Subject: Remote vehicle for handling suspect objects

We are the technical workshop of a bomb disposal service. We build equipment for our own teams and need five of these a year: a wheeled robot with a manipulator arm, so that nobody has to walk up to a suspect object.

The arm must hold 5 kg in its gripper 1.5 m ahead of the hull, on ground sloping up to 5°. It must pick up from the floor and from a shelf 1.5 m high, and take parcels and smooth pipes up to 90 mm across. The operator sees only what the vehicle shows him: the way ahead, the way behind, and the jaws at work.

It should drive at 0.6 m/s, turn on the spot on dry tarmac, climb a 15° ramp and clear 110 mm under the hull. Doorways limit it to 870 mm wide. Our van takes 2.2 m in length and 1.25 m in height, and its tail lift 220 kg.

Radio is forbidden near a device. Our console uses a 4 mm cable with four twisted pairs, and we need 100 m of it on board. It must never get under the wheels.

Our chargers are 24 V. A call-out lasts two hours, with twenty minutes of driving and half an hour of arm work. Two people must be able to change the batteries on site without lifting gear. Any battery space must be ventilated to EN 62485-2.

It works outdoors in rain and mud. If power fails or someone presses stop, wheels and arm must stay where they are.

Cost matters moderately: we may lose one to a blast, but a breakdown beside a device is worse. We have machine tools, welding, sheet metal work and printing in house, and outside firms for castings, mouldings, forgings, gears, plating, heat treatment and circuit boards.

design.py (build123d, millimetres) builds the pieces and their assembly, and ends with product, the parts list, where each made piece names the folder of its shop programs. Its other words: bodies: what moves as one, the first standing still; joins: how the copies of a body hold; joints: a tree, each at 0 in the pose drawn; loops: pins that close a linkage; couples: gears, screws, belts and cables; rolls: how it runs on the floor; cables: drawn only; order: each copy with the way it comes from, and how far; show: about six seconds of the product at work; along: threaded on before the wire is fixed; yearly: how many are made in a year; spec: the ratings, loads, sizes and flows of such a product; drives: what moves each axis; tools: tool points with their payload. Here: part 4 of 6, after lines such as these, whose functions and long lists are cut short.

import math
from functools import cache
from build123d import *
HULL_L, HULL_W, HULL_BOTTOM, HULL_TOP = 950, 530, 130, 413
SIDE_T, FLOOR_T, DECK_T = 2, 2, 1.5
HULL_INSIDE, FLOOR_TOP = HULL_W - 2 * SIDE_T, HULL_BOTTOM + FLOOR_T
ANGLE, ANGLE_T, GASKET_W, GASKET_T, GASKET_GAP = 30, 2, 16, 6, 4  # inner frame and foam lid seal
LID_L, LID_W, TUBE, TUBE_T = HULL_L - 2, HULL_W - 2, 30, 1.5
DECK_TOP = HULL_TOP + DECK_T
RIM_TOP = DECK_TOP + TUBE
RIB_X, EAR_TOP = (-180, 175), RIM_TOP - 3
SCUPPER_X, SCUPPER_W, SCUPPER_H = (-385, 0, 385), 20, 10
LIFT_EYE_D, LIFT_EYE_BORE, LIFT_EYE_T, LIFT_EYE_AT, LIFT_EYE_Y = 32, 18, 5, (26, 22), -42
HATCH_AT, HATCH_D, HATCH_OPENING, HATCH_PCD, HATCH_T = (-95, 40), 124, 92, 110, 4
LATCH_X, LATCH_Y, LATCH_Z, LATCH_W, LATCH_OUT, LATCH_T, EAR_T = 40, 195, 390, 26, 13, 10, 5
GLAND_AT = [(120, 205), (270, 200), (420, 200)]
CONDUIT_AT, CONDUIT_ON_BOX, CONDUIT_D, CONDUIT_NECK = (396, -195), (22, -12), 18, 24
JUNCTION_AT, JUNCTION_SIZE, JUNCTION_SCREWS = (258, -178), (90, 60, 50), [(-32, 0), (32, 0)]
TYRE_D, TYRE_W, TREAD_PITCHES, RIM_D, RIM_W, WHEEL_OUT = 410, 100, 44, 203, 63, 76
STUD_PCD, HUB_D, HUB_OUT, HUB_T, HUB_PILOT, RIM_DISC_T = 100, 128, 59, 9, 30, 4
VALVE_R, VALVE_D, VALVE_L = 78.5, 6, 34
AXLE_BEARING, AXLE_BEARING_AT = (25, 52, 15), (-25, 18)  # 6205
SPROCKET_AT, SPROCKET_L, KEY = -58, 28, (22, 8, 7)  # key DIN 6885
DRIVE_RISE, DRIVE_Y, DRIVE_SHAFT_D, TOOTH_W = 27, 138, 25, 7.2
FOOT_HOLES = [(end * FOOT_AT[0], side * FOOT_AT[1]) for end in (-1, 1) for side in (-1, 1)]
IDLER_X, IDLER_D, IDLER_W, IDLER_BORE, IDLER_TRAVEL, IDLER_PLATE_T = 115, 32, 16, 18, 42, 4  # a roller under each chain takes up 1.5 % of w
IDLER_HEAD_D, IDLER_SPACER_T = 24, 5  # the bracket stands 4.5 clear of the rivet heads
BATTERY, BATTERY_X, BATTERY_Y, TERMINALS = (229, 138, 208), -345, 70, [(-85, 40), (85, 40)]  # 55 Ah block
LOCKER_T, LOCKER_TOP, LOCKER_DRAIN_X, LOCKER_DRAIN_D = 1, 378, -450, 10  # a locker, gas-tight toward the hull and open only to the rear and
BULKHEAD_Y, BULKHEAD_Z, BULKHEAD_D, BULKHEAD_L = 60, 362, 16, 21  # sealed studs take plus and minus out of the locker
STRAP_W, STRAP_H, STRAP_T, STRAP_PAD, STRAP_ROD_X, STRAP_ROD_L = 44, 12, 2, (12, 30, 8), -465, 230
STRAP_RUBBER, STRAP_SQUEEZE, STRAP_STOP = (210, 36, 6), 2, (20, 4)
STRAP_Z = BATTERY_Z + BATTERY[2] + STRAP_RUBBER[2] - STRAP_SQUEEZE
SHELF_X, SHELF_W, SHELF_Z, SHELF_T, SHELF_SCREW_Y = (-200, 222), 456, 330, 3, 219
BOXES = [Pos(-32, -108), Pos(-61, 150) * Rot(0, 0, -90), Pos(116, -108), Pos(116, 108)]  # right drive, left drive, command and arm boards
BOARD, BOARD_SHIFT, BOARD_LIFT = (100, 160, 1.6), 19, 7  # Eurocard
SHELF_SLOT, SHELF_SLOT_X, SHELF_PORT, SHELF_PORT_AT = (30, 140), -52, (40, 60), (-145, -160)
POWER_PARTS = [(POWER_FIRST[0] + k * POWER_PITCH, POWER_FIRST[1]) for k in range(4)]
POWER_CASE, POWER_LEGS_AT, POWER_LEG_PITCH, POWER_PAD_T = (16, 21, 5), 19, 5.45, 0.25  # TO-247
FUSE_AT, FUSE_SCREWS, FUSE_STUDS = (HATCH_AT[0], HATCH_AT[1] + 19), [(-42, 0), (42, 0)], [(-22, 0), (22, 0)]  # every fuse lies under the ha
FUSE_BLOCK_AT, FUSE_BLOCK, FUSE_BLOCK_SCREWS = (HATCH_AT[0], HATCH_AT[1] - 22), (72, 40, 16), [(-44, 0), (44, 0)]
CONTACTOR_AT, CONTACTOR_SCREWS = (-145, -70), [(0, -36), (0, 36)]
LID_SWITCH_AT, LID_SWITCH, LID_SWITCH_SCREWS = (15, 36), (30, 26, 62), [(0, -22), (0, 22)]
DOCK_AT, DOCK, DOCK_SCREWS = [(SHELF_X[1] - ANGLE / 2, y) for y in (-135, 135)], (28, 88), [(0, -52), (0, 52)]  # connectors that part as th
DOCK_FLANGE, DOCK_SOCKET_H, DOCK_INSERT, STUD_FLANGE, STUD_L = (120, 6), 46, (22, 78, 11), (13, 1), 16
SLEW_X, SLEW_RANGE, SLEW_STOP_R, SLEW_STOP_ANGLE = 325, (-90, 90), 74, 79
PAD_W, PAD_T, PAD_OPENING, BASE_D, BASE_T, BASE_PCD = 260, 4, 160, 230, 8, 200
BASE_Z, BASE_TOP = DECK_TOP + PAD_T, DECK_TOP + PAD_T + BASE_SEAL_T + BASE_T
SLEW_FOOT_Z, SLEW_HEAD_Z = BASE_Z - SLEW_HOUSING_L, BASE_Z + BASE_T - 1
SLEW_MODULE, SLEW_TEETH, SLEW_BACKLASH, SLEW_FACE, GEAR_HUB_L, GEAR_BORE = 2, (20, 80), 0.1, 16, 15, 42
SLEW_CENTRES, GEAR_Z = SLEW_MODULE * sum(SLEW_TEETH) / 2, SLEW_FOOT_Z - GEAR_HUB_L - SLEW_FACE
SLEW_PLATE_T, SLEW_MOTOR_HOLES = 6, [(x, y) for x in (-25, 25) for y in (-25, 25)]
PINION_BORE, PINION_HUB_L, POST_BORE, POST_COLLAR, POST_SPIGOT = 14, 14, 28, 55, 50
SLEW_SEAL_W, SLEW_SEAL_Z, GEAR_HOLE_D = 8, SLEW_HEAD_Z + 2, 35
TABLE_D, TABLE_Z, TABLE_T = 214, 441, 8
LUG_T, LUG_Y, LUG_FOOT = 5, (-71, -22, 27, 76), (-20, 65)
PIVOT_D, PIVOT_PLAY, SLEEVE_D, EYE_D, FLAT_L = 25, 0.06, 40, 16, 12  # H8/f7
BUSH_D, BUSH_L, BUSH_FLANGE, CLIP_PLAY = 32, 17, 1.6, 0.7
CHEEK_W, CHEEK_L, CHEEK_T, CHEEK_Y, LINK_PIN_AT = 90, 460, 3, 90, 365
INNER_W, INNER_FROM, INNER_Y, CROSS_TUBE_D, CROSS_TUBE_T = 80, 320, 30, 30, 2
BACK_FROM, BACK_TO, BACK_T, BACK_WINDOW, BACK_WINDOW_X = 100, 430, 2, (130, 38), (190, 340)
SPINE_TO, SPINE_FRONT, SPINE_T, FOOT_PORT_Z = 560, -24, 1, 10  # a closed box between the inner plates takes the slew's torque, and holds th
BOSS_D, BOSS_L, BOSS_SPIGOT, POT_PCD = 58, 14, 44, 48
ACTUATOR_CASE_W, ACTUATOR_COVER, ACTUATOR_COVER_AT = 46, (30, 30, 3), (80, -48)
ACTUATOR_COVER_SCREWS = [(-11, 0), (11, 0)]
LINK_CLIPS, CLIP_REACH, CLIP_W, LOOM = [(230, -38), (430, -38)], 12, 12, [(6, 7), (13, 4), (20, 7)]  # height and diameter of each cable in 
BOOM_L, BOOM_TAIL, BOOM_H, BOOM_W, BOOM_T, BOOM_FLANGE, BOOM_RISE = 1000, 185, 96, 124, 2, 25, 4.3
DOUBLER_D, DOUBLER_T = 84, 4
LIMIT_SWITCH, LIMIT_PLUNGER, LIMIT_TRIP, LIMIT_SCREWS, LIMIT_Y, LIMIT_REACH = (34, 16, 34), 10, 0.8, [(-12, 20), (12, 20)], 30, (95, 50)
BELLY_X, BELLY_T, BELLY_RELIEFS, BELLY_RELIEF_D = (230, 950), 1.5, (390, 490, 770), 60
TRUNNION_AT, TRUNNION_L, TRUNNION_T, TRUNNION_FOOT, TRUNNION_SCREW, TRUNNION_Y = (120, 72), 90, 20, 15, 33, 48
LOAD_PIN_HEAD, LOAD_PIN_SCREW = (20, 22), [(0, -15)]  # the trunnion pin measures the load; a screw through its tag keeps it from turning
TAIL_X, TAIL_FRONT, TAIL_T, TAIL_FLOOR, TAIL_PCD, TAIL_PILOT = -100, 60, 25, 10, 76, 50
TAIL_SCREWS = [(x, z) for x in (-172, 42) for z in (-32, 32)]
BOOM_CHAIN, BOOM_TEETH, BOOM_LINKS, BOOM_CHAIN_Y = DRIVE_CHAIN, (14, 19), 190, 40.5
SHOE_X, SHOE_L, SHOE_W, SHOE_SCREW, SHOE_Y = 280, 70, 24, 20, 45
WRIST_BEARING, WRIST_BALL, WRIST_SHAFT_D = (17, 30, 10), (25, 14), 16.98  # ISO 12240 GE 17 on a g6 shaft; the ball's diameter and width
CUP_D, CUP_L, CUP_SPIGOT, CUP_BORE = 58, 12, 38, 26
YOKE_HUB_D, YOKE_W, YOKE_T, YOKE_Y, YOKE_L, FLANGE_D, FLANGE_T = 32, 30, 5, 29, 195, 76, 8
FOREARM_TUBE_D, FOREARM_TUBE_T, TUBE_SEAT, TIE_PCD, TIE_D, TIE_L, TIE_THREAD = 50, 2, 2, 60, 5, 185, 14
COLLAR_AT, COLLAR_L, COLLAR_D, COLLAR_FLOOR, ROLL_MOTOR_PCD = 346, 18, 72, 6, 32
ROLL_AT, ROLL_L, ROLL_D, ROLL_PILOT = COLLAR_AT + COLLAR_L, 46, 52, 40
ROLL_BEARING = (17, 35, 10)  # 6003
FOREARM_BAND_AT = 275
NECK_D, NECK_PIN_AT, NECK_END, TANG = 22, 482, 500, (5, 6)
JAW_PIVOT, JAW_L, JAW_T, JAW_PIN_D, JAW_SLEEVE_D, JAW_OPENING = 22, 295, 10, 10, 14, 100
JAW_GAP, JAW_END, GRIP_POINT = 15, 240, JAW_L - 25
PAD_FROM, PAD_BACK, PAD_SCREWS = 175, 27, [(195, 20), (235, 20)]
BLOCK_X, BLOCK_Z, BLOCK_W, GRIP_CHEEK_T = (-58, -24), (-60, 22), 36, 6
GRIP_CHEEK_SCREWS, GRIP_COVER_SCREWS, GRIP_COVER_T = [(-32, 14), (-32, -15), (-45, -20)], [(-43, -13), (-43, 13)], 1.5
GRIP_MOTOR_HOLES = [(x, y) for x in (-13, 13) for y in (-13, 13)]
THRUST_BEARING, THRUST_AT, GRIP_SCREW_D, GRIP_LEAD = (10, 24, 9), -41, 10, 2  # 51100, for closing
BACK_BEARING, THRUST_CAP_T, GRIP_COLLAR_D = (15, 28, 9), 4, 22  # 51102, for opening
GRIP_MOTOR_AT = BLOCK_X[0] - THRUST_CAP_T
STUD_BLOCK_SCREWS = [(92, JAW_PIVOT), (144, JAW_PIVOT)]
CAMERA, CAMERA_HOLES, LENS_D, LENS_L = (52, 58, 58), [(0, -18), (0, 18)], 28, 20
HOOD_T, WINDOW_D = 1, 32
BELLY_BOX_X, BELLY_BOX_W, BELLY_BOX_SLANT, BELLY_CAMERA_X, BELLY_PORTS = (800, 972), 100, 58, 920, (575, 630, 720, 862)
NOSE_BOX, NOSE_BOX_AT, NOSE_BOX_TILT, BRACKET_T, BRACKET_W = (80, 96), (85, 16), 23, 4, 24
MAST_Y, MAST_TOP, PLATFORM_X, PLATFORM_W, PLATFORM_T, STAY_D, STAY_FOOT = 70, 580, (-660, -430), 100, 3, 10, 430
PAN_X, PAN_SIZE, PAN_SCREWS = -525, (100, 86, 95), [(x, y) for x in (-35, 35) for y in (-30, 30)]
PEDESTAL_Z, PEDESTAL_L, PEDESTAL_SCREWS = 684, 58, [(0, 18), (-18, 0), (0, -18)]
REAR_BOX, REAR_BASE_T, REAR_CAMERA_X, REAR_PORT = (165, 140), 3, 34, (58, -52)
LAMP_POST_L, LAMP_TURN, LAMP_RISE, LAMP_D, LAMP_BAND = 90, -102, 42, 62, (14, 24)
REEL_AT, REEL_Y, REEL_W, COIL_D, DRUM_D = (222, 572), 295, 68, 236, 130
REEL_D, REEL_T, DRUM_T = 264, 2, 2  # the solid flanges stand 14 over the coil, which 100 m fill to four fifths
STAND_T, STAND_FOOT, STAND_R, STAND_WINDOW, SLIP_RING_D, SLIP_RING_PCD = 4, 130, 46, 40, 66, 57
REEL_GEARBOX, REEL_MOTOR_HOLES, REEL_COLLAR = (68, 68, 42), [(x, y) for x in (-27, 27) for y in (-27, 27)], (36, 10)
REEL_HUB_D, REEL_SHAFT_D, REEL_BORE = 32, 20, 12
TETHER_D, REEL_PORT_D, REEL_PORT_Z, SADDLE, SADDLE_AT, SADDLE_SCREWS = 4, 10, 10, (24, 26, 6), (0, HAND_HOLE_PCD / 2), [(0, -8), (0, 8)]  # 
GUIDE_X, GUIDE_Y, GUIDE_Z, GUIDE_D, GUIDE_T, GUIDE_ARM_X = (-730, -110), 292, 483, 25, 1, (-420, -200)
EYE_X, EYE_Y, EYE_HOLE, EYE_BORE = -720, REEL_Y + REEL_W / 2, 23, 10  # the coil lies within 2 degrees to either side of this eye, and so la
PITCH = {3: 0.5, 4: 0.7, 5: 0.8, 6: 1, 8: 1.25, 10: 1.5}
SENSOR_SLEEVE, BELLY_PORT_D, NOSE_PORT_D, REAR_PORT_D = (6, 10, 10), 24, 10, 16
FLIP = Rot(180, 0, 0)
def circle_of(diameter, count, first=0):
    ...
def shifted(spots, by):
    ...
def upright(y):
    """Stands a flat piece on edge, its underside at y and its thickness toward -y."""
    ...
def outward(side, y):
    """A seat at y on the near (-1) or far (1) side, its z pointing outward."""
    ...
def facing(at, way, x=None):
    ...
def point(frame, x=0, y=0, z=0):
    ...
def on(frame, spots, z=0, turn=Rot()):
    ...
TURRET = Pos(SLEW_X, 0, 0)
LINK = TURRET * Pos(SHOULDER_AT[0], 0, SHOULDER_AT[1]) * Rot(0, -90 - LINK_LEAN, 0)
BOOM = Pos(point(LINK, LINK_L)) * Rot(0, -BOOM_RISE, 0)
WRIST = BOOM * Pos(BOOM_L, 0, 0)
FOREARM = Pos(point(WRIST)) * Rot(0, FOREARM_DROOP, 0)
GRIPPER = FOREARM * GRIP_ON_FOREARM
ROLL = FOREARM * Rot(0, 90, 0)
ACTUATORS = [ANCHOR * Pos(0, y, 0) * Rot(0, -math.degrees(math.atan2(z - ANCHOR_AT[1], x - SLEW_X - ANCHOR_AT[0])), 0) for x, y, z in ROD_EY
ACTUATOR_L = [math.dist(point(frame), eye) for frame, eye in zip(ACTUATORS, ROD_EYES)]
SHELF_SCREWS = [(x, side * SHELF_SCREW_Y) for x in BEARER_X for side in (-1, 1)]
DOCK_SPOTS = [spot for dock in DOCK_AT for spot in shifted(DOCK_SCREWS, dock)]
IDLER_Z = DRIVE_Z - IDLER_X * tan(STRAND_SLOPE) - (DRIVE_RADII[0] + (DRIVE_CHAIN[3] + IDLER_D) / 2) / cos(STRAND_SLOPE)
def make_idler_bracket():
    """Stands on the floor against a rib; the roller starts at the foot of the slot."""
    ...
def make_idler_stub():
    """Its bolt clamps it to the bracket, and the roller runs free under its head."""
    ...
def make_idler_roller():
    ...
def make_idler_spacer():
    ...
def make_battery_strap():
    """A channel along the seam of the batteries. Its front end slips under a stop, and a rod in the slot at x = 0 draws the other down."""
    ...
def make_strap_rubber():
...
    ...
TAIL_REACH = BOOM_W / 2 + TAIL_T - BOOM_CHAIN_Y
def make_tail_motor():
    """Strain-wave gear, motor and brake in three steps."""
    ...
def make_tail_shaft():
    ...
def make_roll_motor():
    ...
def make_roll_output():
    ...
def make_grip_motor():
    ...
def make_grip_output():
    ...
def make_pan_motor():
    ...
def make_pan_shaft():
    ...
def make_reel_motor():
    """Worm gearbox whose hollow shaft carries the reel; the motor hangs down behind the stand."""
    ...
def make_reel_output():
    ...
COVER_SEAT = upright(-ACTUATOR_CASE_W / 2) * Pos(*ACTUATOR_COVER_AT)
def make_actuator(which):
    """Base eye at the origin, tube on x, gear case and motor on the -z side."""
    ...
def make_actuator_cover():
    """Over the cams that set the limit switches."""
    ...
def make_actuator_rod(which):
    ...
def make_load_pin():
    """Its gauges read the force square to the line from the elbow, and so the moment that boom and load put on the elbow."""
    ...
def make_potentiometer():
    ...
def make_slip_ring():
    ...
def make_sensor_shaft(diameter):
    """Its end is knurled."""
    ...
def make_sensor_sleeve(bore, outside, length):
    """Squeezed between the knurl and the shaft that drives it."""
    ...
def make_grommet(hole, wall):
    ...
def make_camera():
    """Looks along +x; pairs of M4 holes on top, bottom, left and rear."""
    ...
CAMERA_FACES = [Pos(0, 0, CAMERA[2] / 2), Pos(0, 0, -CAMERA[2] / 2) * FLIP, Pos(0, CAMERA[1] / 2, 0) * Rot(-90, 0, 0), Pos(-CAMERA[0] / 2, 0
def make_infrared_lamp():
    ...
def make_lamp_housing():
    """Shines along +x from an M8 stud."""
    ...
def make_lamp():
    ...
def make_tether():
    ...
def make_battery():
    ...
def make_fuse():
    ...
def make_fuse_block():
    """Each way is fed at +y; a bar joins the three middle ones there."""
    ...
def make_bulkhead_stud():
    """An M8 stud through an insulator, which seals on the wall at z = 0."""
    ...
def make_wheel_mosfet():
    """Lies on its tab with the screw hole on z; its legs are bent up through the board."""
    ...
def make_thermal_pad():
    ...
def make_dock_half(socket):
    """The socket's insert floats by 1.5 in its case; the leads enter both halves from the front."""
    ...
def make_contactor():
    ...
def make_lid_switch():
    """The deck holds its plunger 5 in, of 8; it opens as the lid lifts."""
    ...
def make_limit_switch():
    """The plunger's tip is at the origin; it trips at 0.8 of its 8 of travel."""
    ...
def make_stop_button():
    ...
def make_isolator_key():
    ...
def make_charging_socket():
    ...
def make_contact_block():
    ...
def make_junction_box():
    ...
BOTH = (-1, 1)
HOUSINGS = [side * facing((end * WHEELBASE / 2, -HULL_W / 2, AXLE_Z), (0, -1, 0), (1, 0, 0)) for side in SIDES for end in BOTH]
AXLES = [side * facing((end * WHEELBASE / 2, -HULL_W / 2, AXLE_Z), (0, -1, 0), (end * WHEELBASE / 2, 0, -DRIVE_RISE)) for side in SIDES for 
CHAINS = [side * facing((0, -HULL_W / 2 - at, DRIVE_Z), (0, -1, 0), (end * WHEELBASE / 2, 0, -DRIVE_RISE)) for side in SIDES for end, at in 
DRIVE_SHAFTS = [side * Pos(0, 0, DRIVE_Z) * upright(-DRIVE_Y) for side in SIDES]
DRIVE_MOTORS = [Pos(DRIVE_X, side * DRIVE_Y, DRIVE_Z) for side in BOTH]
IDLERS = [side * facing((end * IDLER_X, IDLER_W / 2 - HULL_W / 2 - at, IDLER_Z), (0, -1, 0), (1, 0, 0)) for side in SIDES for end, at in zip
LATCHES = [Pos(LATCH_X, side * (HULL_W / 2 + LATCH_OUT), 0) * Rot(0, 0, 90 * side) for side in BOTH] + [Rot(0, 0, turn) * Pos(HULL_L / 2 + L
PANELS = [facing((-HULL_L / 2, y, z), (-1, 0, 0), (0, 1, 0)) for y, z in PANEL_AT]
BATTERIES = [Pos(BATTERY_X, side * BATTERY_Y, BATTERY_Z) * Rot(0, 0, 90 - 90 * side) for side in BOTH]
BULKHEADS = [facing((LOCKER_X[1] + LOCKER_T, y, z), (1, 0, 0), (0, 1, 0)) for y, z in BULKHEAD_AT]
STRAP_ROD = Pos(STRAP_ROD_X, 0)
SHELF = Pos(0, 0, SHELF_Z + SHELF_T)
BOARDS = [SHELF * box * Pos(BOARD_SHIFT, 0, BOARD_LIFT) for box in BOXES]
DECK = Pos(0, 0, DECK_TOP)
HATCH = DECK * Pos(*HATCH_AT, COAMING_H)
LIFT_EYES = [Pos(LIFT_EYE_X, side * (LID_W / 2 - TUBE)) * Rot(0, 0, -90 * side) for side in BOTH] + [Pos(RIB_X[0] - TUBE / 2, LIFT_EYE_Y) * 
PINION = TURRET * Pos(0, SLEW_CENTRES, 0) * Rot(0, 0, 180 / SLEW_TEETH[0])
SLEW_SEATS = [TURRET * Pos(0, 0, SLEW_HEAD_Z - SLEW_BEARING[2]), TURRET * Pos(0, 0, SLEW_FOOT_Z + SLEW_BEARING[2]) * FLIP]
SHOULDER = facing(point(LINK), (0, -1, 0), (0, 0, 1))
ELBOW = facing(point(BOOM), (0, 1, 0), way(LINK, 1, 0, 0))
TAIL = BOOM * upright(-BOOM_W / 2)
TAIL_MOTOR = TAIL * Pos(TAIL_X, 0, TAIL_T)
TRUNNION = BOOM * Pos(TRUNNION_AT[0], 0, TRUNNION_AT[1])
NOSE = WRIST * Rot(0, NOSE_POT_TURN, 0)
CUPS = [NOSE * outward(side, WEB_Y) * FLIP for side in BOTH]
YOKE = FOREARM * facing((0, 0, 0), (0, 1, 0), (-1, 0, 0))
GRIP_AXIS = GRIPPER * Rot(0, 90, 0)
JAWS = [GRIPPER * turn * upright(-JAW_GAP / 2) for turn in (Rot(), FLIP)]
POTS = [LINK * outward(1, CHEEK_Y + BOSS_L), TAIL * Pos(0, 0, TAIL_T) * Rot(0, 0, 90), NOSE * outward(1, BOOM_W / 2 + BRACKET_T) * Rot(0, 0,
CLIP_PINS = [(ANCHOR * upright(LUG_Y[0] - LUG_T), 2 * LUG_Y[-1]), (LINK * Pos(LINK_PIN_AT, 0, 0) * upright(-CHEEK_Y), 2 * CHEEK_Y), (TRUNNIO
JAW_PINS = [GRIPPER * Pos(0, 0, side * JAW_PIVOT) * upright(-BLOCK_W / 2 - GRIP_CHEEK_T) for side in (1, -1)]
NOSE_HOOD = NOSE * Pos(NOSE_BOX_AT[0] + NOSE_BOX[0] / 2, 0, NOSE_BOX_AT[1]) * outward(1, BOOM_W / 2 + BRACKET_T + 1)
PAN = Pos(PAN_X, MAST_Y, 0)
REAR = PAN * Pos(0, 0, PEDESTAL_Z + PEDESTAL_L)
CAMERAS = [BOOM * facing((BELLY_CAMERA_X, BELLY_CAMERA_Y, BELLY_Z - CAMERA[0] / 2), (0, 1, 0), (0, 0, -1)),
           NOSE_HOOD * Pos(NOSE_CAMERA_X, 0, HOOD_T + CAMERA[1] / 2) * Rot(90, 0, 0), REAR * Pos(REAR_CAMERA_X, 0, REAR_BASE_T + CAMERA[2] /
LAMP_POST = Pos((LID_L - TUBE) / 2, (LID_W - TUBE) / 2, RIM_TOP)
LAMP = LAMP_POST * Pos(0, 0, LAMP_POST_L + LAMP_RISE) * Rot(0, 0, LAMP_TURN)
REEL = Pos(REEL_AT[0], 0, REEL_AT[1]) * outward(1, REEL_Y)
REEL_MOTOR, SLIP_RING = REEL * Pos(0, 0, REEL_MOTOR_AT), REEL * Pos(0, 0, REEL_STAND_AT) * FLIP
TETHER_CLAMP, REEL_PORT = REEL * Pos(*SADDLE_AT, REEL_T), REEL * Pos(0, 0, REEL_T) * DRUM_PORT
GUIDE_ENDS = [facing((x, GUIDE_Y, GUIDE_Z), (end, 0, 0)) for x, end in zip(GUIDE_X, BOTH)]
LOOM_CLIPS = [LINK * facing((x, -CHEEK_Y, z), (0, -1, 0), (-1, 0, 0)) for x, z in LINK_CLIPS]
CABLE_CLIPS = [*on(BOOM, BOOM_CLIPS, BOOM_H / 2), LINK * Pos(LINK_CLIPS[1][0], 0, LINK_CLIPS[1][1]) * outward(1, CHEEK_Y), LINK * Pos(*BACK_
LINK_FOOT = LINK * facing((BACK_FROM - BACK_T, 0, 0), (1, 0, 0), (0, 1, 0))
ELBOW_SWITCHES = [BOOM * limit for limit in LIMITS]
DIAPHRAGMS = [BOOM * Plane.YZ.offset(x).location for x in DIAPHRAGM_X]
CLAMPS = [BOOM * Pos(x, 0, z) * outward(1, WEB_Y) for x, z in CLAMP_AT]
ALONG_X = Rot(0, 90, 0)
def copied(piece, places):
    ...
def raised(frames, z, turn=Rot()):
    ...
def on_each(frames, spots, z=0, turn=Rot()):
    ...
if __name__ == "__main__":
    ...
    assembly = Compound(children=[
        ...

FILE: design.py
        *copied(make_axle(), AXLES),  # Axle
        *copied(make_hub(), raised(AXLES, HUB_OUT)),  # Hub
        *copied(make_key(), [*on_each(AXLES, [(AXLE_BEARING[0] / 2 - 4, 0)], KEY_AT), TURRET * Pos(GEAR_BORE / 2 - 4, 0, SLEW_KEY_AT)]),  # Key
        *copied(make_axle_sprocket(), [axle * (Pos(0, 0, SPROCKET_AT) if k % 2 else Pos(0, 0, SPROCKET_AT + SPROCKET_L) * FLIP) for k, axle in enumerate(AXLES)]),  # Axle sprocket
        *copied(make_washer(21, 37, 3), raised(AXLES, SPROCKET_AT, FLIP)),  # Axle washer
        *copied(make_lock_nut(20), raised(AXLES, SPROCKET_AT - 3, FLIP)),  # Axle nut
        *copied(make_hex_bolt(10, 25), on_each(AXLES, circle_of(STUD_PCD, 4, 45), HUB_OUT, FLIP)),  # Wheel bolt
        *copied(make_nut(10, 8.4), on_each(AXLES, circle_of(STUD_PCD, 4, 45), HUB_OUT + HUB_T + RIM_DISC_T)),  # Wheel nut
        *copied(make_rim(), raised(AXLES, WHEEL_OUT)),  # Rim
        *copied(make_tyre(), raised(AXLES, WHEEL_OUT)),  # Tyre
        *copied(make_valve(), on_each(HOUSINGS, [(0, -VALVE_R)], WHEEL_OUT + 7)),  # Valve
        *copied(make_drive_motor(), DRIVE_MOTORS),  # Drive motor
        *copied(make_drive_shaft(), DRIVE_SHAFTS),  # Drive shaft
        *copied(make_motor_sprocket(), raised(DRIVE_SHAFTS, MOTOR_SPROCKET_AT)),  # Motor sprocket
        *copied(make_set_screw(6, 8), raised(DRIVE_SHAFTS, MOTOR_SPROCKET_AT + SPROCKET_L / 2, upright(-DRIVE_SHAFT_D / 2 - 8))),  # Sprocket set screw
        *copied(make_cap_screw(8, 16), on_each(DRIVE_MOTORS, FOOT_HOLES, 8 - DRIVE_DROP)),  # Foot screw
        *copied(make_drive_chain(), CHAINS),  # Drive chain
        *copied(make_idler_bracket(), [idler * Pos(0, FLOOR_TOP - IDLER_Z, -IDLER_SPACER_T) * (Pos(0, 0, -IDLER_PLATE_T) if k % 2 else Rot(0, 180, 0)) for k, idler in enumerate(IDLERS)]),  # Idler bracket
        *copied(make_idler_spacer(), raised(IDLERS, -IDLER_SPACER_T)),  # Idler spacer
        *copied(make_idler_stub(), IDLERS),  # Idler stub
        *copied(make_idler_roller(), raised(IDLERS, 0.25)),  # Idler roller
        *copied(make_washer(10.5, 20, 2), raised(IDLERS, -IDLER_SPACER_T - IDLER_PLATE_T, FLIP)),  # Idler washer
        *copied(make_hex_bolt(10, 30), raised(IDLERS, -IDLER_SPACER_T - IDLER_PLATE_T - 2, FLIP)),  # Idler bolt
        # Supply and boards
        *copied(make_battery(), BATTERIES),  # Battery
        STRAP_ROD * Pos(0, 0, STRAP_Z) * make_battery_strap(),  # Battery strap-1
        Pos(BATTERY_X, 0, STRAP_Z - STRAP_RUBBER[2]) * make_strap_rubber(),  # Strap rubber-1
        STRAP_ROD * Pos(0, 0, FLOOR_TOP + 1 + STRAP_ROD_L) * make_set_screw(6, STRAP_ROD_L),  # Strap rod-1
        STRAP_ROD * Pos(0, 0, STRAP_Z + STRAP_T) * make_lock_nut(6),  # Strap nut-1
        *copied(make_bulkhead_stud(), BULKHEADS),  # Bulkhead stud
        *copied(make_nut(BULKHEAD_D, 5), raised(BULKHEADS, -LOCKER_T, FLIP)),  # Bulkhead nut
        PANELS[0] * make_stop_button(),  # Stop button-1
        PANELS[1] * make_isolator_key(),  # Isolator key-1
        PANELS[2] * make_charging_socket(),  # Charging socket-1
        PANELS[0] * Pos(0, 0, -FLOOR_T) * FLIP * make_contact_block(),  # Stop contacts-1
        PANELS[1] * Pos(0, 0, -FLOOR_T) * FLIP * make_contact_block(),  # Isolator-1
        PANELS[2] * Pos(0, 0, -FLOOR_T) * FLIP * make_contact_block(),  # Charging terminals-1
        Pos(0, 0, SHELF_Z) * make_shelf(),  # Shelf-1
        Pos(*SHELF_PORT_AT, SHELF_Z) * make_edge_trim(*SHELF_PORT),  # Port trim-1
        *copied(make_edge_trim(*SHELF_SLOT), raised(SHELF_SLOTS, SHELF_Z)),  # Slot trim
        *copied(make_clinch_nut(4), on(SHELF, SHELF_SCREWS + DOCK_SPOTS, -SHELF_T - ANGLE_T, FLIP)),  # Shelf nut
        *copied(make_clinch_nut(4), on(SHELF, COVER_SCREWS, -SHELF_T, FLIP)),  # Cover nut
        *copied(make_clinch_nut(5), on(SHELF, SWITCHGEAR_SCREWS, -SHELF_T, FLIP)),  # Switchgear nut
        *copied(make_cap_screw(4, 8), on(SHELF, SHELF_SCREWS)),  # Shelf screw
        *copied(make_standoff(), on(SHELF, BOARD_SCREWS, -SHELF_T)),  # Standoff
        *copied(make_drive_board(), BOARDS[:2]),  # Drive board
        *copied(make_wheel_mosfet(), on_each(BOARDS[:2], POWER_PARTS, POWER_PAD_T - BOARD_LIFT)),  # Wheel MOSFET
        *copied(make_thermal_pad(), on_each(BOARDS[:2], POWER_PARTS, -BOARD_LIFT)),  # Thermal pad
        *copied(make_clinch_nut(3), on(SHELF, POWER_SCREWS, -SHELF_T, FLIP)),  # Sink nut
        *copied(make_cap_screw(3, 10), on(SHELF, POWER_SCREWS, POWER_PAD_T + POWER_CASE[2])),  # Sink screw
        BOARDS[2] * make_command_board(),  # Command board-1
        BOARDS[3] * make_arm_board(),  # Arm board-1
        *copied(make_cap_screw(3, 8), on(SHELF, BOARD_SCREWS, BOARD_LIFT + BOARD[2])),  # Board screw
        *copied(make_board_cover(), [SHELF * box for box in BOXES]),  # Board cover
        *copied(make_button_screw(6), on(SHELF, COVER_SCREWS, HOOD_T)),  # Cover screw
        SHELF * Pos(*FUSE_AT, 0) * make_fuse(),  # Main fuse-1
        SHELF * Pos(*FUSE_BLOCK_AT, 0) * make_fuse_block(),  # Fuse block-1
        SHELF * Pos(*CONTACTOR_AT, 0) * make_contactor(),  # Contactor-1
        SHELF * Pos(*LID_SWITCH_AT, 0) * make_lid_switch(),  # Lid switch-1
        *copied(make_cap_screw(5, 12), on(SHELF, SWITCHGEAR_SCREWS, 6)),  # Switchgear screw
        *copied(make_dock_half(True), on(SHELF, DOCK_AT)),  # Dock socket
        *copied(make_cap_screw(4, 16), on(SHELF, DOCK_SPOTS, DOCK_FLANGE[1])),  # Dock screw
        # Lid
        Pos(0, 0, HULL_TOP) * make_deck(),  # Deck-1
        *copied(make_long_tube(), [DECK * Rot(0, 0, turn) * Pos(0, (TUBE - LID_W) / 2, TUBE / 2) for turn in (0, 180)]),  # Long tube
        *copied(make_short_tube(), [DECK * Rot(0, 0, turn) * Pos(0, (TUBE - LID_L) / 2, TUBE / 2) for turn in (-90, 90)]),  # Short tube
        *copied(make_deck_rib(), [DECK * Pos(x, 0, TUBE / 2) * Rot(0, 0, 90) for x in RIB_X]),  # Deck rib
        DECK * TURRET * make_arm_pad(),  # Arm pad-1
        *copied(make_latch_ear(), raised(LATCHES, EAR_TOP - EAR_T)),  # Latch ear
        *copied(make_lid_pin(), on(DECK, LID_PINS)),  # Lid pin
        *copied(make_lifting_eye(), raised(LIFT_EYES, DECK_TOP, upright(LIFT_EYE_T / 2))),  # Lifting eye
        *copied(make_scupper(), on(DECK, [(x, side * (LID_W - TUBE) / 2) for side in BOTH for x in SCUPPER_X])),  # Scupper
        *copied(make_weld_stud(STUD_L), on(DECK, DOCK_SPOTS, -DECK_T, FLIP)),  # Dock stud
        *copied(make_dock_half(False), on(DECK, DOCK_AT, -DECK_T - STUD_FLANGE[1], FLIP)),  # Dock plug
        *copied(make_lock_nut(5), on(DECK, DOCK_SPOTS, -DECK_T - STUD_FLANGE[1] - DOCK_FLANGE[1], FLIP)),  # Dock nut
        DECK * Pos(*HATCH_AT, 0) * make_coaming(),  # Coaming-1
        HATCH * make_hatch(),  # Hatch-1
        HATCH * make_hatch_seal(),  # Hatch seal-1
        *copied(make_button_screw(10), on(HATCH, HATCH_SCREWS, HATCH_T)),  # Hatch screw
        *copied(make_gland(), on(DECK, GLAND_AT)),  # Gland
        *copied(make_nut(16, 5), on(DECK, GLAND_AT, -DECK_T, FLIP)),  # Gland nut
        DECK * Pos(*CONDUIT_AT, 0) * make_conduit_fitting(),  # Conduit gland-1
        DECK * Pos(*CONDUIT_AT, -DECK_T) * FLIP * make_nut(20, 6),  # Conduit nut-1
        DECK * Pos(*JUNCTION_AT, 0) * make_junction_box(),  # Junction box-1
        *copied(make_cap_screw(5, 10), on(DECK, shifted(JUNCTION_SCREWS, JUNCTION_AT), -DECK_T, FLIP)),  # Junction screw
        LAMP_POST * make_lamp_post(),  # Lamp post-1
        LAMP * make_lamp_housing(),  # Lamp housing-1
        LAMP * make_lamp(),  # Lamp-1
        LAMP_POST * Pos(0, 0, LAMP_POST_L) * make_nut(8, 4),  # Lamp nut-1
        # Rear camera
        Pos(MAST_X, MAST_Y, (RIM_TOP + MAST_TOP) / 2) * ALONG_X * make_mast(),  # Mast-1
        facing((-(LID_L + STAY_RISE) / 2, MAST_Y, STAY_FOOT + STAY_RISE / 2), (0, 1, 0), (-1, 0, 1)) * make_mast_stay(),  # Mast stay-1
        Pos(sum(PLATFORM_X) / 2, MAST_Y, MAST_TOP) * make_platform(),  # Platform-1

        PAN * Pos(0, 0, MAST_TOP + PLATFORM_T) * make_pan_motor(),  # Pan motor-1
        PAN * Pos(0, 0, MAST_TOP + PLATFORM_T + PAN_SIZE[2]) * make_pan_shaft(),  # Pan shaft-1
        *copied(make_cap_screw(6, 16), on(PAN, PAN_SCREWS, MAST_TOP, FLIP)),  # Pan screw
        PAN * Pos(0, 0, PEDESTAL_Z) * make_camera_pedestal(),  # Camera pedestal-1
        PAN * Pos(20, 0, PEDESTAL_Z + 14) * ALONG_X * make_set_screw(6, 10),  # Pedestal set screw-1
        REAR * make_rear_base(),  # Rear base-1
        REAR * Pos(*REAR_PORT, 0) * make_grommet(REAR_PORT_D, REAR_BASE_T),  # Rear grommet-1
        *copied(make_cap_screw(4, 10), on(REAR, PEDESTAL_SCREWS, REAR_BASE_T) + on(CAMERAS[2] * CAMERA_FACES[1], CAMERA_HOLES, REAR_BASE_T)),  # Rear base screw
        REAR * Pos(0, 0, HOOD_DEPTH + REAR_BASE_T) * FLIP * make_rear_hood(),  # Rear hood-1
        *copied(make_camera(), CAMERAS),  # Camera
        *copied(make_button_screw(8), on_each([camera * CAMERA_FACES[face] for camera, face in zip(CAMERAS, (0, 2, 0))], CAMERA_HOLES, HOOD_T)),  # Hood screw
        # Tether reel
        REEL_MOTOR * FLIP * make_reel_stand(),  # Reel stand-1
        REEL_MOTOR * make_reel_motor(),  # Reel motor-1
        REEL_MOTOR * make_reel_output(),  # Reel output-1
        *copied(make_cap_screw(5, 12), on(SLIP_RING, REEL_MOTOR_HOLES)),  # Reel motor screw
        REEL * Pos(REEL_SHAFT_D / 2 + 7.5, 0, REEL_SCREW_AT) * ALONG_X * make_set_screw(6, 8),  # Reel set screw-1
        REEL * make_reel_axle(),  # Reel axle-1
        *copied(make_reel_flange(), [REEL, REEL * Pos(0, 0, REEL_W - REEL_T) * Rot(0, 0, 60)]),  # Reel flange
        REEL * Pos(0, 0, REEL_T) * make_reel_drum(),  # Reel drum-1
        REEL * Pos(0, 0, REEL_T) * make_tether(),  # Tether-1
        REEL_PORT * make_grommet(REEL_PORT_D, DRUM_T),  # Reel grommet-1
        TETHER_CLAMP * make_tether_clamp(),  # Tether clamp-1
        *copied(make_clinch_nut(4), on(TETHER_CLAMP, SADDLE_SCREWS, -REEL_T, FLIP)),  # Tether clamp nut
        *copied(make_cap_screw(4, 12), on(TETHER_CLAMP, SADDLE_SCREWS, SADDLE[2])),  # Tether clamp screw
        SLIP_RING * Pos(0, 0, -12) * make_sensor_sleeve(10, REEL_BORE, 10),  # Slip ring coupling-1
        SLIP_RING * make_slip_ring(),  # Slip ring-1
        SLIP_RING * make_sensor_shaft(10),  # Slip ring rotor-1
        *copied(make_cap_screw(4, 16), on(SLIP_RING, circle_of(SLIP_RING_PCD, 2), 3)),  # Slip ring screw
        *copied(make_guide_arm(), [facing((x, GUIDE_Y, GUIDE_Z), (1, 0, 0), (0, 1, 0)) for x in GUIDE_ARM_X]),  # Guide arm
        GUIDE_ENDS[0] * FLIP * make_guide_tube(),  # Guide tube-1
        *copied(make_guide_plug(), GUIDE_ENDS),  # Guide plug
        facing((EYE_X, GUIDE_Y, GUIDE_Z), (1, 0, 0), (0, 1, 0)) * make_guide_eye(),  # Guide eye-1
        facing((EYE_X + STAND_T, EYE_Y, GUIDE_Z), (1, 0, 0)) * make_guide_bush(),  # Guide bush-1
        # Slew and turret
        TURRET * Pos(0, 0, BASE_Z) * make_base_seal(),  # Base seal-1
        TURRET * Pos(0, 0, BASE_TOP - BASE_T) * make_arm_base(),  # Arm base-1
        *copied(make_hex_bolt(10, 30), on(TURRET, BASE_SCREWS, BASE_TOP)),  # Base bolt
        *copied(make_lock_nut(10), on(TURRET, BASE_SCREWS, HULL_TOP, FLIP)),  # Base nut
        *copied(make_grooved_pin(), on(TURRET, SLEW_STOPS, BASE_TOP - BASE_T) + on(TURRET, [(-SLEW_STOP_R, 0)], TABLE_Z + TABLE_T, FLIP)),  # Slew stop
        TURRET * Pos(0, 0, SLEW_FOOT_Z) * make_slew_housing(),  # Slew housing-1
        *copied(make_cap_screw(6, 20), on(TURRET, SLEW_TOP_SCREWS, BASE_TOP)),  # Slew housing screw
        *copied(make_taper_ring(False), SLEW_SEATS),  # Slew bearing outer
        *copied(make_taper_ring(True), SLEW_SEATS),  # Slew bearing inner
        TURRET * Pos(0, 0, SLEW_SEAL_Z) * make_slew_seal(),  # Slew seal-1
        TURRET * Pos(0, 0, TABLE_Z) * make_post_bung(),  # Post bung-1
        TURRET * make_slew_post(),  # Slew post-1
        TURRET * Pos(0, 0, GEAR_Z) * make_slew_gear(),  # Slew gear-1
        TURRET * Pos(0, 0, GEAR_Z) * FLIP * make_locknut(),  # Slew locknut-1
        TURRET * Pos(0, 0, SLEW_FOOT_Z - SLEW_PLATE_T) * make_slew_plate(),  # Slew plate-1
        *copied(make_cap_screw(6, 16), on(TURRET, SLEW_FOOT_SCREWS + shifted(SLEW_MOTOR_HOLES, (0, SLEW_CENTRES)), SLEW_FOOT_Z - SLEW_PLATE_T, FLIP)),  # Slew plate screw
        TURRET * Pos(0, SLEW_CENTRES, SLEW_FOOT_Z) * make_slew_motor(),  # Slew motor-1
        PINION * Pos(0, 0, SLEW_FOOT_Z) * make_slew_shaft(),  # Slew motor shaft-1
        PINION * Pos(0, 0, GEAR_Z - 1) * make_slew_pinion(),  # Slew pinion-1
        PINION * Pos(0, 0, GEAR_Z - 1 - PINION_HUB_L / 2) * upright(-PINION_BORE / 2 - 8) * make_set_screw(6, 8),  # Pinion set screw-1
        TURRET * Pos(0, 0, TABLE_Z) * make_turntable(),  # Turntable-1
        *copied(make_turret_lug(), [TURRET * upright(y) for y in LUG_Y]),  # Turret lug
        SHOULDER * make_shoulder_sleeve(),  # Shoulder sleeve-1
        SHOULDER * make_shoulder_pin(),  # Shoulder pin-1
        *copied(make_set_screw(8, 8), on_each([SHOULDER, ELBOW], [(PIVOT_D / 2 + 7, 0)], 0, ALONG_X)),  # Pivot set screw
        *copied(make_pivot_bush(), [*(LINK * outward(side, CHEEK_Y - CHEEK_T) for side in BOTH), *(BOOM * outward(side, INNER_Y + 2) for side in BOTH)]),  # Pivot bush
        *copied(make_potentiometer(), POTS),  # Potentiometer
        *copied(make_sensor_shaft(6), POTS),  # Potentiometer shaft
        *copied(make_sensor_sleeve(*SENSOR_SLEEVE), raised(POTS, -11.5)),  # Potentiometer coupling
        *copied(make_cap_screw(4, 10), on_each(POTS[:2], circle_of(POT_PCD, 2), 3)),  # Potentiometer screw
        *copied(make_cap_screw(4, 16), on(POTS[2], circle_of(POT_PCD, 2), 3)),  # Nose screw
        # Lower link and actuators
        *copied(make_link_cheek(), [LINK * upright(y) for y in (CHEEK_T - CHEEK_Y, CHEEK_Y)]),  # Link cheek
        *copied(make_inner_plate(), [LINK * upright(y) for y in (CHEEK_T - INNER_Y, INNER_Y)]),  # Inner plate
        LINK * Pos(0, 0, INNER_W / 2) * make_link_back(),  # Link back-1
        LINK * make_link_spine(),  # Link spine-1
        LINK_FOOT * make_link_foot(),  # Link foot-1
        LINK_FOOT * Pos(0, FOOT_PORT_Z, 0) * make_grommet(BELLY_PORT_D, BACK_T),  # Foot grommet-1
        LINK * Pos(CHEEK_L, 0, 0) * upright(CHEEK_Y - CHEEK_T) * make_cross_tube(),  # Cross tube-1
        *copied(make_shoulder_boss(), [LINK * outward(side, CHEEK_Y) for side in BOTH]),  # Shoulder boss
        ELBOW * make_elbow_sleeve(),  # Elbow sleeve-1
        ELBOW * make_elbow_pin(),  # Elbow pin-1
        *copied(make_cable_clip(3), LOOM_CLIPS),  # Loom clip
        *copied(make_cap_screw(4, 30), raised(LOOM_CLIPS, LOOM[2][0] + CLIP_W / 2)),  # Loom clip screw
        *copied(make_cable_clip(1), CABLE_CLIPS),  # Cable clip
        *copied(make_cap_screw(4, 16), raised(CABLE_CLIPS, LOOM[0][0] + CLIP_W / 2)),  # Cable clip screw
        *copied(make_clinch_nut(4), raised(CABLE_CLIPS[:2], -BOOM_T, FLIP) + raised(CABLE_CLIPS[3:], -BACK_T, FLIP)),  # Cable clip nut
        ACTUATORS[0] * make_actuator(0),  # Shoulder actuator-1
        ACTUATORS[0] * COVER_SEAT * make_actuator_cover(),  # Actuator cover-1
        *copied(make_cap_screw(3, 8), on(ACTUATORS[0] * COVER_SEAT, ACTUATOR_COVER_SCREWS, ACTUATOR_COVER[2])),  # Actuator cover screw
        ACTUATORS[0] * Pos(ACTUATOR_L[0], 0, 0) * make_actuator_rod(0),  # Shoulder rod-1
        ACTUATORS[1] * make_actuator(1),  # Elbow actuator-1
        ACTUATORS[1] * Pos(ACTUATOR_L[1], 0, 0) * make_actuator_rod(1),  # Elbow rod-1
        CLIP_PINS[0][0] * make_anchor_pin(),  # Anchor pin-1
        CLIP_PINS[1][0] * make_link_pin(),  # Link pin-1
        CLIP_PINS[2][0] * make_load_pin(),  # Load pin-1
        *copied(make_cap_screw(4, 10), on(CLIP_PINS[2][0], LOAD_PIN_SCREW, 3)),  # Load pin screw
        *copied(make_e_clip(12), [*(pin * Pos(0, 0, -grip - CLIP_PLAY - 0.02) * FLIP for pin, grip in CLIP_PINS), ROLL * Pos(0, 0, ROLL_CLIP_AT + 0.02)]),  # E-clip
        # Boom
        BOOM * make_near_channel(),  # Near channel-1
        BOOM * make_far_channel(),  # Far channel-1
        BOOM * Pos(0, 0, BELLY_Z) * make_belly_plate(),  # Belly plate-1
        *copied(make_boom_diaphragm(), DIAPHRAGMS),  # Boom diaphragm
        *copied(make_grommet(BELLY_PORT_D, BELLY_T), on(BOOM, [(x, 0) for x in BELLY_PORTS], BELLY_Z) + DIAPHRAGMS),  # Belly grommet
        *copied(make_boom_tie(), [BOOM * Pos(x, 0, BOOM_H / 2) for x in TIE_X]),  # Boom tie
        *copied(make_elbow_boss(), [BOOM * outward(side, INNER_Y + 2) for side in BOTH]),  # Elbow boss
        *copied(make_elbow_doubler(), [BOOM * outward(side, WEB_Y - DOUBLER_T) for side in BOTH]),  # Elbow doubler
        *copied(make_limit_switch(), ELBOW_SWITCHES),  # Elbow switch
        *copied(make_switch_block(), raised(ELBOW_SWITCHES, LIMIT_SCREWS[0][1], outward(1, LIMIT_SWITCH[1] / 2))),  # Switch block
        *copied(make_cap_screw(4, 35), [BOOM * Pos(x, 0, z) * outward(1, BOOM_W / 2) for x, z in LIMIT_HOLES]),  # Switch screw
        *copied(make_trunnion_backing(), [BOOM * Pos(TRUNNION_AT[0], side * TRUNNION_Y, BOOM_H / 2 - BOOM_T) * FLIP for side in BOTH]),  # Trunnion backing
        *copied(make_trunnion_block(), [TRUNNION * upright(side * TRUNNION_Y + TRUNNION_T / 2) for side in BOTH]),  # Trunnion block
        *copied(make_cap_screw(8, 25), on(BOOM, TRUNNION_SCREWS, BOOM_H / 2 + TRUNNION_FOOT)),  # Trunnion screw
        *copied(make_bearing_cup(), CUPS),  # Bearing cup
        *copied(make_ball_ring(False), raised(CUPS, CUP_L - WRIST_BEARING[2] / 2)),  # Wrist bearing outer
        *copied(make_ball_ring(True), raised(CUPS, CUP_L - WRIST_BEARING[2] / 2)),  # Wrist bearing inner
        CUPS[0] * Pos(0, 0, -BOOM_T) * make_cup_plug(),  # Cup plug-1
        TAIL * make_tail_housing(),  # Tail housing-1
        *copied(make_clinch_nut(6), on(TAIL, TAIL_SCREWS, -BOOM_T, FLIP)),  # Tail nut
        *copied(make_cap_screw(6, 35), on(TAIL, TAIL_SCREWS, TAIL_T)),  # Tail screw
        TAIL_MOTOR * make_tail_motor(),  # Tail motor-1
        TAIL_MOTOR * make_tail_shaft(),  # Tail shaft-1
        *copied(make_cap_screw(6, 20), on(TAIL, TAIL_MOTOR_SCREWS, TAIL_T - TAIL_FLOOR, FLIP)),  # Tail motor screw
        TAIL_MOTOR * Pos(0, 0, -TAIL_REACH) * make_tail_sprocket(),  # Tail sprocket-1
        TAIL_MOTOR * Pos(0, 0, -TAIL_REACH - 11) * upright(-18) * make_set_screw(6, 8),  # Tail set screw-1
        TAIL_MOTOR * Pos(0, 0, -TAIL_REACH) * make_boom_chain(),  # Boom chain-1
        BOOM * Pos(SHOE_X, 0, BOOM_T - BOOM_H / 2) * upright(SHOE_W / 2 - SHOE_Y) * make_chain_shoe(),  # Chain shoe-1
        *copied(make_cap_screw(5, 10), on(BOOM, SHOE_SCREWS, BELLY_Z, FLIP)),  # Shoe screw
        *copied(make_cable_clamp(), raised(CLAMPS, 0, FLIP)),  # Cable clamp
        *copied(make_button_screw(10), raised(CLAMPS, BOOM_T)),  # Clamp screw
        *copied(make_cap_screw(4, 10), on(CAMERAS[0] * CAMERA_FACES[3], CAMERA_HOLES, BELLY_T)),  # Belly screw
        BOOM * Pos(0, 0, BELLY_Z - HOOD_DEPTH) * make_belly_hood(),  # Belly hood-1
        NOSE * Pos(0, BOOM_W / 2, 0) * make_nose_bracket(),  # Nose bracket-1
        NOSE_HOOD * make_nose_hood(),  # Nose hood-1
        NOSE_HOOD * Pos(-NOSE_BOX[0] / 2, NOSE_PORT_D - NOSE_BOX[1] / 2, HOOD_T + CAMERA[1] / 2) * ALONG_X * make_grommet(NOSE_PORT_D, HOOD_T),  # Nose grommet-1
        NOSE_HOOD * Pos(0, 0, HOOD_DEPTH) * make_nose_lid(),  # Nose lid-1
        *copied(make_cap_screw(4, 12), on(CAMERAS[1] * CAMERA_FACES[3], CAMERA_HOLES, HOOD_T + BRACKET_T)),  # Bracket screw
        # Forearm
        YOKE * make_wrist_shaft(),  # Wrist shaft-1
        YOKE * make_yoke_hub(),  # Yoke hub-1
        YOKE * Pos(WRIST_BEARING[0] / 2 + 7, 0, 0) * ALONG_X * make_set_screw(6, 8),  # Yoke set screw-1
        WRIST * upright(-BOOM_CHAIN_Y) * make_wrist_sprocket(),  # Wrist sprocket-1
        *copied(make_yoke_link(), [FOREARM * upright(y) for y in (YOKE_T - YOKE_Y, YOKE_Y)]),  # Yoke link
        ROLL * make_yoke_flange(),  # Yoke flange-1
        ROLL * Pos(0, 0, TUBE_FROM) * make_forearm_tube(),  # Forearm tube-1
        ROLL * Pos(0, 0, FOREARM_BAND_AT) * make_forearm_band(),  # Forearm band-1
        *copied(make_tie_rod(), on(ROLL, TIE_RODS, ROLL_AT + FLANGE_T)),  # Tie rod
        *copied(make_lock_nut(5), on(ROLL, TIE_RODS, YOKE_L, FLIP)),  # Tie nut
        ROLL * make_roll_collar(),  # Roll collar-1
        ROLL * Pos(0, 0, COLLAR_AT + TUBE_SEAT) * make_roll_motor(),  # Roll motor-1
        ROLL * Pos(0, 0, COLLAR_AT + TUBE_SEAT) * make_roll_output(),  # Roll output-1
        *copied(make_cap_screw(4, 10), on(ROLL, ROLL_MOTOR_SCREWS, COLLAR_AT + COLLAR_FLOOR)),  # Roll motor screw
        ROLL * make_roll_housing(),  # Roll housing-1
        *copied(make_outer_ring(ROLL_BEARING), [ROLL * Pos(0, 0, z) for z in ROLL_BEARING_AT]),  # Arm bearing outer
        *copied(make_inner_ring(ROLL_BEARING), [ROLL * Pos(0, 0, z) for z in ROLL_BEARING_AT]),  # Arm bearing inner
        ROLL * make_roll_shaft(),  # Roll shaft-1
        # Gripper
        GRIPPER * make_gripper_block(),  # Gripper block-1
        FOREARM * Pos(NECK_PIN_AT, 0, 0) * upright(BLOCK_W / 2) * make_spring_pin(),  # Neck pin-1
        *copied(make_gripper_cheek(), [GRIPPER * upright(y) for y in (-BLOCK_W / 2, BLOCK_W / 2 + GRIP_CHEEK_T)]),  # Gripper cheek
        *copied(make_cap_screw(5, 12), [GRIPPER * Pos(x, 0, z) * outward(side, BLOCK_W / 2 + GRIP_CHEEK_T) for side in BOTH for x, z in GRIP_CHEEK_SCREWS]),  # Cheek screw
        GRIPPER * make_gripper_cover(),  # Gripper cover-1
        *copied(make_button_screw(8), on(GRIPPER, GRIP_COVER_SCREWS, BLOCK_Z[1] + GRIP_COVER_T)),  # Gripper cover screw
        GRIP_AXIS * Pos(0, 0, GRIP_MOTOR_AT) * make_thrust_cap(),  # Thrust cap-1
        GRIP_AXIS * Pos(0, 0, GRIP_MOTOR_AT) * make_grip_motor(),  # Grip motor-1
        GRIP_AXIS * Pos(0, 0, GRIP_MOTOR_AT) * make_grip_output(),  # Grip output-1
        *copied(make_cap_screw(4, 16), on(GRIP_AXIS, GRIP_MOTOR_HOLES, GRIP_MOTOR_AT - 5, FLIP)),  # Grip motor screw
        GRIP_AXIS * Pos(0, 0, THRUST_AT) * make_thrust_washer(THRUST_BEARING, True),  # Thrust bearing inner-1
        GRIP_AXIS * Pos(0, 0, THRUST_AT + THRUST_BEARING[2] / 2) * make_thrust_washer(THRUST_BEARING, False),  # Thrust bearing outer-1
        GRIP_AXIS * Pos(0, 0, BLOCK_X[0] + BACK_BEARING[2] / 2) * make_thrust_washer(BACK_BEARING, True),  # Back bearing inner-1
        GRIP_AXIS * Pos(0, 0, BLOCK_X[0]) * make_thrust_washer(BACK_BEARING, False),  # Back bearing outer-1
        GRIP_AXIS * make_grip_screw(),  # Grip screw-1
        GRIPPER * upright(0) * make_grip_nut(),  # Grip nut-1
        *copied(make_jaw(), JAWS),  # Jaw
        *copied(make_jaw_sleeve(), on_each(JAWS, [(0, JAW_PIVOT)], 0.15 - (JAW_GAP + BLOCK_W) / 2)),  # Jaw sleeve
        *copied(make_slide_block(), JAWS),  # Slide block
        *copied(make_jaw_pad(), raised(JAWS, -JAW_GAP / 2)),  # Jaw pad
        *copied(make_pad_lining(), raised(JAWS, -JAW_GAP / 2)),  # Pad lining
        *copied(make_cap_screw(5, 20), on_each(JAWS, PAD_SCREWS, JAW_T)),  # Pad screw
        *copied(make_jaw_pin(), JAW_PINS),  # Jaw pin
        *copied(make_e_clip(8), raised(JAW_PINS, -BLOCK_W - 2 * GRIP_CHEEK_T - CLIP_PLAY - 0.02, FLIP)),  # Jaw clip
        JAWS[0] * STUD_BLOCK_ON_JAW * make_studded_block(),  # Studded block-1
        JAWS[0] * STUD_BLOCK_ON_JAW * make_infrared_lamp(),  # Infrared lamp-1
        *copied(make_cap_screw(4, 20), on(JAWS[0], STUD_BLOCK_SCREWS, 0, FLIP)),  # Studded block screw
    ])


# Pieces

YELLOW, BLACK, ZINC = "#e0bf3c paint", "black paint", "zinc steel"
S235, S355, C45, PIN_STEEL, BRONZE = "mild steel S235", "structural steel S355", "steel C45", "alloy steel 42CrMo4", "phosphor bronze"
AL_BAR, AL_SHEET = "aluminium 6061-T6", "aluminium 5052-H32"


def thread(size, frame, length, male=False, pitch=None):
    """Runs from the frame's origin along its -z."""
    return {"male": male, "d": size, "pitch": pitch or PITCH[size], "from": point(frame), "to": point(frame, z=-length)}


def threads(size, frame, spots, length):
    return [thread(size, place, length) for place in on(frame, spots)]

# Threads without a locking nut are put together with medium-strength thread locker, but for wing nuts and wheel nuts
MADE = [
    (S235, YELLOW, ["Hull floor", "Hull side", "Long angle", "Short angle", "Shelf bearer", "Bumper", "Motor bed", "Strap pad", "Latch block",
                    "Battery runner", "Locker shell", "Locker side", "Air duct", "Strap stop", "Coaming", "Link spine", "Link foot",
                    "Lid seat", "Corner gusset", "Idler bracket", "Lid pin", "Lifting eye", "Scupper", "Guide arm",
                    "Deck", "Long tube", "Short tube", "Deck rib", "Arm pad", "Latch ear", "Lamp post", "Mast", "Mast stay", "Platform", "Reel stand",
                    "Turntable", "Turret lug", "Shoulder sleeve", "Link cheek", "Inner plate", "Link back", "Cross tube", "Shoulder boss", "Elbow sleeve",
                    "Near channel", "Far channel", "Belly plate", "Boom tie", "Boom diaphragm", "Elbow boss", "Elbow doubler", "Trunnion backing", "Bearing cup"]),
    (S355, YELLOW, ["Slew post", "Front axle stay", "Rear axle stay", "Floor rib"]),
    (S235, BLACK, ["Guard lug", "Battery strap"]),
    (S235, "#77746e paint", ["Guide tube", "Guide eye"]),
    (AL_BAR, BLACK, ["Reel axle", "Reel flange", "Reel drum"]),
    (S355, BLACK, ["Axle", "Hub", "Mudguard"]),
    (S235, "#e0564a paint", ["Pointer", "Pointer barb"]),
    (AL_SHEET, "#b3a065 paint", ["Upright plate"]),
    (S235, ZINC, ["Corner rod", "Bearing spacer", "Sprocket spacer", "Yoke hub", "Yoke link", "Yoke flange", "Tie rod", "Idler stub", "Idler spacer"]),
    (S355, ZINC, ["Jaw", "Nose bracket", "Thrust cap"]),
    (C45, "blackened steel", ["Slew gear", "Slew pinion", "Slide block", "Grip screw"]),
    (PIN_STEEL, ZINC, ["Shoulder pin", "Elbow pin", "Anchor pin", "Link pin", "Jaw pin", "Wrist shaft", "Roll shaft"]),
    (BRONZE, "bronze", ["Pivot bush", "Jaw sleeve", "Grip nut"]),
    (AL_BAR, YELLOW, ["Hatch", "Arm base", "Tail housing"]),
    (AL_BAR, "aluminium", ["Trunnion block", "Corner block", "Axle housing", "Slew housing", "Slew plate", "Forearm tube", "Roll collar", "Roll housing", "Camera pedestal", "Switch block"]),
    (AL_BAR, "#232323 paint", ["Gripper block", "Gripper cheek", "Studded block", "Jaw pad"]),
    (AL_SHEET, "aluminium", ["Shelf", "Board cover", "Gripper cover", "Rear base"]),
    (AL_SHEET, YELLOW, ["Belly hood", "Nose hood", "Nose lid", "Locker door"]),
    (AL_SHEET, "#2e322e paint", ["Rear hood"]),
    ("foam", "black rubber", ["Battery pad", "Door pad", "Strap rubber", "Gasket", "Hatch seal"]),
    ("acetal (POM)", "white plastic", ["Chain shoe", "Idler roller"]),
    ("rubber NBR", "black rubber", ["Pad lining"]),
    ("card", "card", ["Base seal"]),  # oiled gasket paper
    ("FR4", "green plastic", ["Drive board", "Command board", "Arm board"]),
]
STANDARD = {
    "ISO4762 M3x8": ["Board screw", "Actuator cover screw"], "ISO4762 M3x10": ["Sink screw"], "ISO4762 M4x8": ["Shelf screw"],
    "ISO4762 M4x10": ["Rear base screw", "Potentiometer screw", "Belly screw", "Roll motor screw", "Load pin screw"],
    "ISO4762 M4x12": ["Bracket screw", "Tether clamp screw"], "ISO4762 M4x16": ["Nose screw", "Slip ring screw", "Dock screw", "Cable clip screw", "Grip motor screw"],
    "ISO4762 M4x20": ["Studded block screw"], "ISO4762 M4x30": ["Loom clip screw"], "ISO4762 M4x35": ["Switch screw"],
    "ISO4762 M5x10": ["Shoe screw", "Junction screw"], "ISO4762 M5x12": ["Switchgear screw", "Cheek screw", "Reel motor screw"], "ISO4762 M5x20": ["Pad screw"],
    "ISO4762 M6x8": ["Guard screw"], "ISO4762 M6x12": ["Plate screw", "Rod screw"], "ISO4762 M6x16": ["Corner screw", "Pan screw", "Slew plate screw"],
    "ISO4762 M6x20": ["Slew housing screw", "Tail motor screw"], "ISO4762 M6x35": ["Tail screw"],
    "ISO4762 M8x16": ["Foot screw"], "ISO4762 M8x25": ["Trunnion screw"],
    "ISO7380 M4x6": ["Cover screw"], "ISO7380 M4x8": ["Hood screw", "Gripper cover screw"], "ISO7380 M4x10": ["Clamp screw", "Hatch screw"],
    "ISO4017 M8x16": ["Housing bolt"], "ISO4017 M8x70": ["Latch bolt"], "ISO4017 M10x25": ["Wheel bolt"], "ISO4017 M10x30": ["Base bolt", "Idler bolt"],
    "ISO4026 M6x8": ["Sprocket set screw", "Pinion set screw", "Tail set screw", "Yoke set screw", "Reel set screw"], "ISO4026 M6x10": ["Pedestal set screw"], "ISO4026 M8x8": ["Pivot set screw"],
    "ISO4032 M6": ["Pointer nut"], "ISO4032 M10": ["Wheel nut"], "ISO4035 M8": ["Lamp nut"], "ROD M6x230": ["Strap rod"], "ORING 64x3.5": ["Housing seal"],
    "ISO7040 M5": ["Tie nut", "Dock nut", "Door nut"], "ISO7040 M6": ["Strap nut"], "ISO7040 M10": ["Base nut"], "ISO10511 M20x1.5": ["Axle nut"],
    "DIN315 M8": ["Wing nut"], "ISO7089 M10": ["Idler washer"], "ISO7089 M20": ["Axle washer"], "DIN6799 12": ["E-clip"], "DIN6799 8": ["Jaw clip"],
    "CLINCH M3": ["Sink nut"], "CLINCH M4": ["Shelf nut", "Cover nut", "Tether clamp nut", "Cable clip nut"], "CLINCH M5": ["Switchgear nut"], "CLINCH M6": ["Tail nut"],
    "STANDOFF M3x10": ["Standoff"], "GLAND M16": ["Gland"],
    "BEARING 6205": ["Axle bearing outer", "Axle bearing inner"], "BEARING 6003": ["Arm bearing outer", "Arm bearing inner"],
}
# Sold as units: name, then each part with its finish, grams and threads
UNITS = {
    "wheel 4.00-8, tyre on a pressed steel rim": [("Tyre", "black rubber", 2900, []), ("Rim", BLACK, 1700, []), ("Valve", "chrome", 8, [])],
    "worm gear motor 24 V 500 W 47:1 with spring-applied brake and encoder": [("Drive motor", "dark grey paint", 6900, []), ("Drive shaft", "steel", 600, [])],
    "worm gear motor 24 V 60 W 300:1, self-locking, with slip clutch 25 N m, and on the shaft a multi-turn absolute SSI encoder and limit switches": [
        ("Slew motor", "dark grey paint", 1480, threads(6, FLIP, SLEW_MOTOR_HOLES, 14)), ("Slew motor shaft", "steel", 180, [])],
    "strain wave gear motor 24 V 60 W 1224:1, planetary first stage, with brake and limit switches": [("Tail motor", "#26282a paint", 2700, threads(6, FLIP, circle_of(TAIL_PCD, 4, 45), 14)), ("Tail shaft", "steel", 260, [])],
    "planetary gear motor 24 V 20 W 600:1 with brake and multi-turn absolute SSI encoder": [("Roll motor", "steel", 850, threads(4, Pos(), ROLL_MOTOR_SCREWS, 10)), ("Roll output", "steel", 15, [])],
    "planetary gear motor 24 V 20 W 5700 rpm 200:1 with limit switch": [("Grip motor", BLACK, 240, []), ("Grip output", "steel", 10, [])],
    "worm gear motor 24 V 10 W 900:1, camera pan head with limit switches": [("Pan motor", "#26282a paint", 1500, threads(6, FLIP, PAN_SCREWS, 14)), ("Pan shaft", "steel", 150, [])],
    "worm gear motor 24 V 25 W 30:1 110 rpm, self-locking, hollow shaft 20 with slip clutch 1 N m": [
        ("Reel motor", "#26282a paint", 720, threads(5, FLIP, REEL_MOTOR_HOLES, 10) + threads(4, FLIP, circle_of(SLIP_RING_PCD, 2), 11)),
        ("Reel output", "steel", 150, [thread(6, Pos(REEL_COLLAR[0] / 2, 0, REEL_SCREW_AT - REEL_MOTOR_AT) * ALONG_X, 8)])],
    "linear actuator 24 V 150 W 6000 N 7 mm/s, stroke 135, self-locking screw, limit switches": [("Shoulder actuator", "#55524a paint", 2200, threads(3, COVER_SEAT, ACTUATOR_COVER_SCREWS, 6)), ("Shoulder rod", "steel", 450, []), ("Actuator cover", "aluminium", 7, [])],
    "linear actuator 24 V 150 W 6000 N 7 mm/s, stroke 320, self-locking screw, limit switches": [("Elbow actuator", "#2b2a26 paint", 2800, []), ("Elbow rod", "blackened steel", 800, [])],
    "flanged potentiometer 5 k, sealed": [("Potentiometer", "black plastic", 45, []), ("Potentiometer shaft", "steel", 5, [])],
    "slip ring, 8 ways 2 A": [("Slip ring", "black plastic", 90, []), ("Slip ring rotor", "steel", 10, [])],
    "tapered roller bearing 32009": [("Slew bearing outer", "steel", 140, []), ("Slew bearing inner", "steel", 200, [])],
    "thrust ball bearing 51100": [("Thrust bearing outer", "steel", 10, []), ("Thrust bearing inner", "steel", 10, [])],
    "thrust ball bearing 51102": [("Back bearing outer", "steel", 12, []), ("Back bearing inner", "steel", 12, [])],
    "load pin 16 x 116, 6 kN, sealed, with amplifier 12 V, 0.5 to 4.5 V out": [("Load pin", "steel", 240, [])],
    "spherical plain bearing GE 17, PTFE-lined and sealed": [("Wrist bearing outer", "steel", 20, []), ("Wrist bearing inner", "steel", 22, [])],
    "roller chain 08B-1, 64 links, closed by a rivet link": [("Drive chain", "blackened steel", 560, [])],
    "roller chain 08B-1, 2400 long with its turnbuckle": [("Boom chain", "blackened steel", 1680, [])],
    "sprocket 08B-1, 30 teeth, bore 25 with keyway": [("Axle sprocket", "steel", 810, [])],
    "double sprocket 08B-1, 15 teeth, bore 25 with keyway": [("Motor sprocket", "steel", 330, [thread(6, Pos(0, 0, SPROCKET_L / 2) * upright(-22), 10)])],
    "sprocket 08B-1, 14 teeth, bore 20 with keyway": [("Tail sprocket", "steel", 200, [thread(6, Pos(0, 0, -11) * upright(-19), 9)])],
    "weld-on plate wheel 08B-1, 19 teeth": [("Wrist sprocket", ZINC, 195, [])],
    "parallel key DIN 6885 A 8x7x22": [("Key", "steel", 9, [])],
    "radial lip seal 35x52x7 NBR": [("Lip seal", "black rubber", 15, [])],
    "rubber sleeve 6 x 10 x 10": [("Potentiometer coupling", "black rubber", 1, [])],
    "rubber grommet for a 24 hole": [("Belly grommet", "black rubber", 2, [])],
    "rubber grommet for a 24 hole, oil-proof": [("Foot grommet", "black rubber", 2, [])],
    "rubber grommet for a 16 hole": [("Rear grommet", "black rubber", 1, [])],
    "rubber grommet for a 10 hole": [("Nose grommet", "black rubber", 1, [])],
    "rubber grommet for a 10 hole in 2 mm sheet": [("Reel grommet", "black rubber", 1, [])],
    "rubber blanking grommet for a 20 hole": [("Floor bung", "black rubber", 3, [])],
    "radial lip seal 55x75x8 NBR": [("Slew seal", "black rubber", 28, [])],
    "rubber sleeve 10 x 12 x 10": [("Slip ring coupling", "black rubber", 1, [])],
    "rubber sealing insert 28, slit, for eight cables": [("Post bung", "black rubber", 5, [])],
    "rubber edge trim for 3 mm sheet, 190 long": [("Port trim", "black rubber", 6, [])],
    "rubber edge trim for 3 mm sheet, 330 long": [("Slot trim", "black rubber", 10, [])],
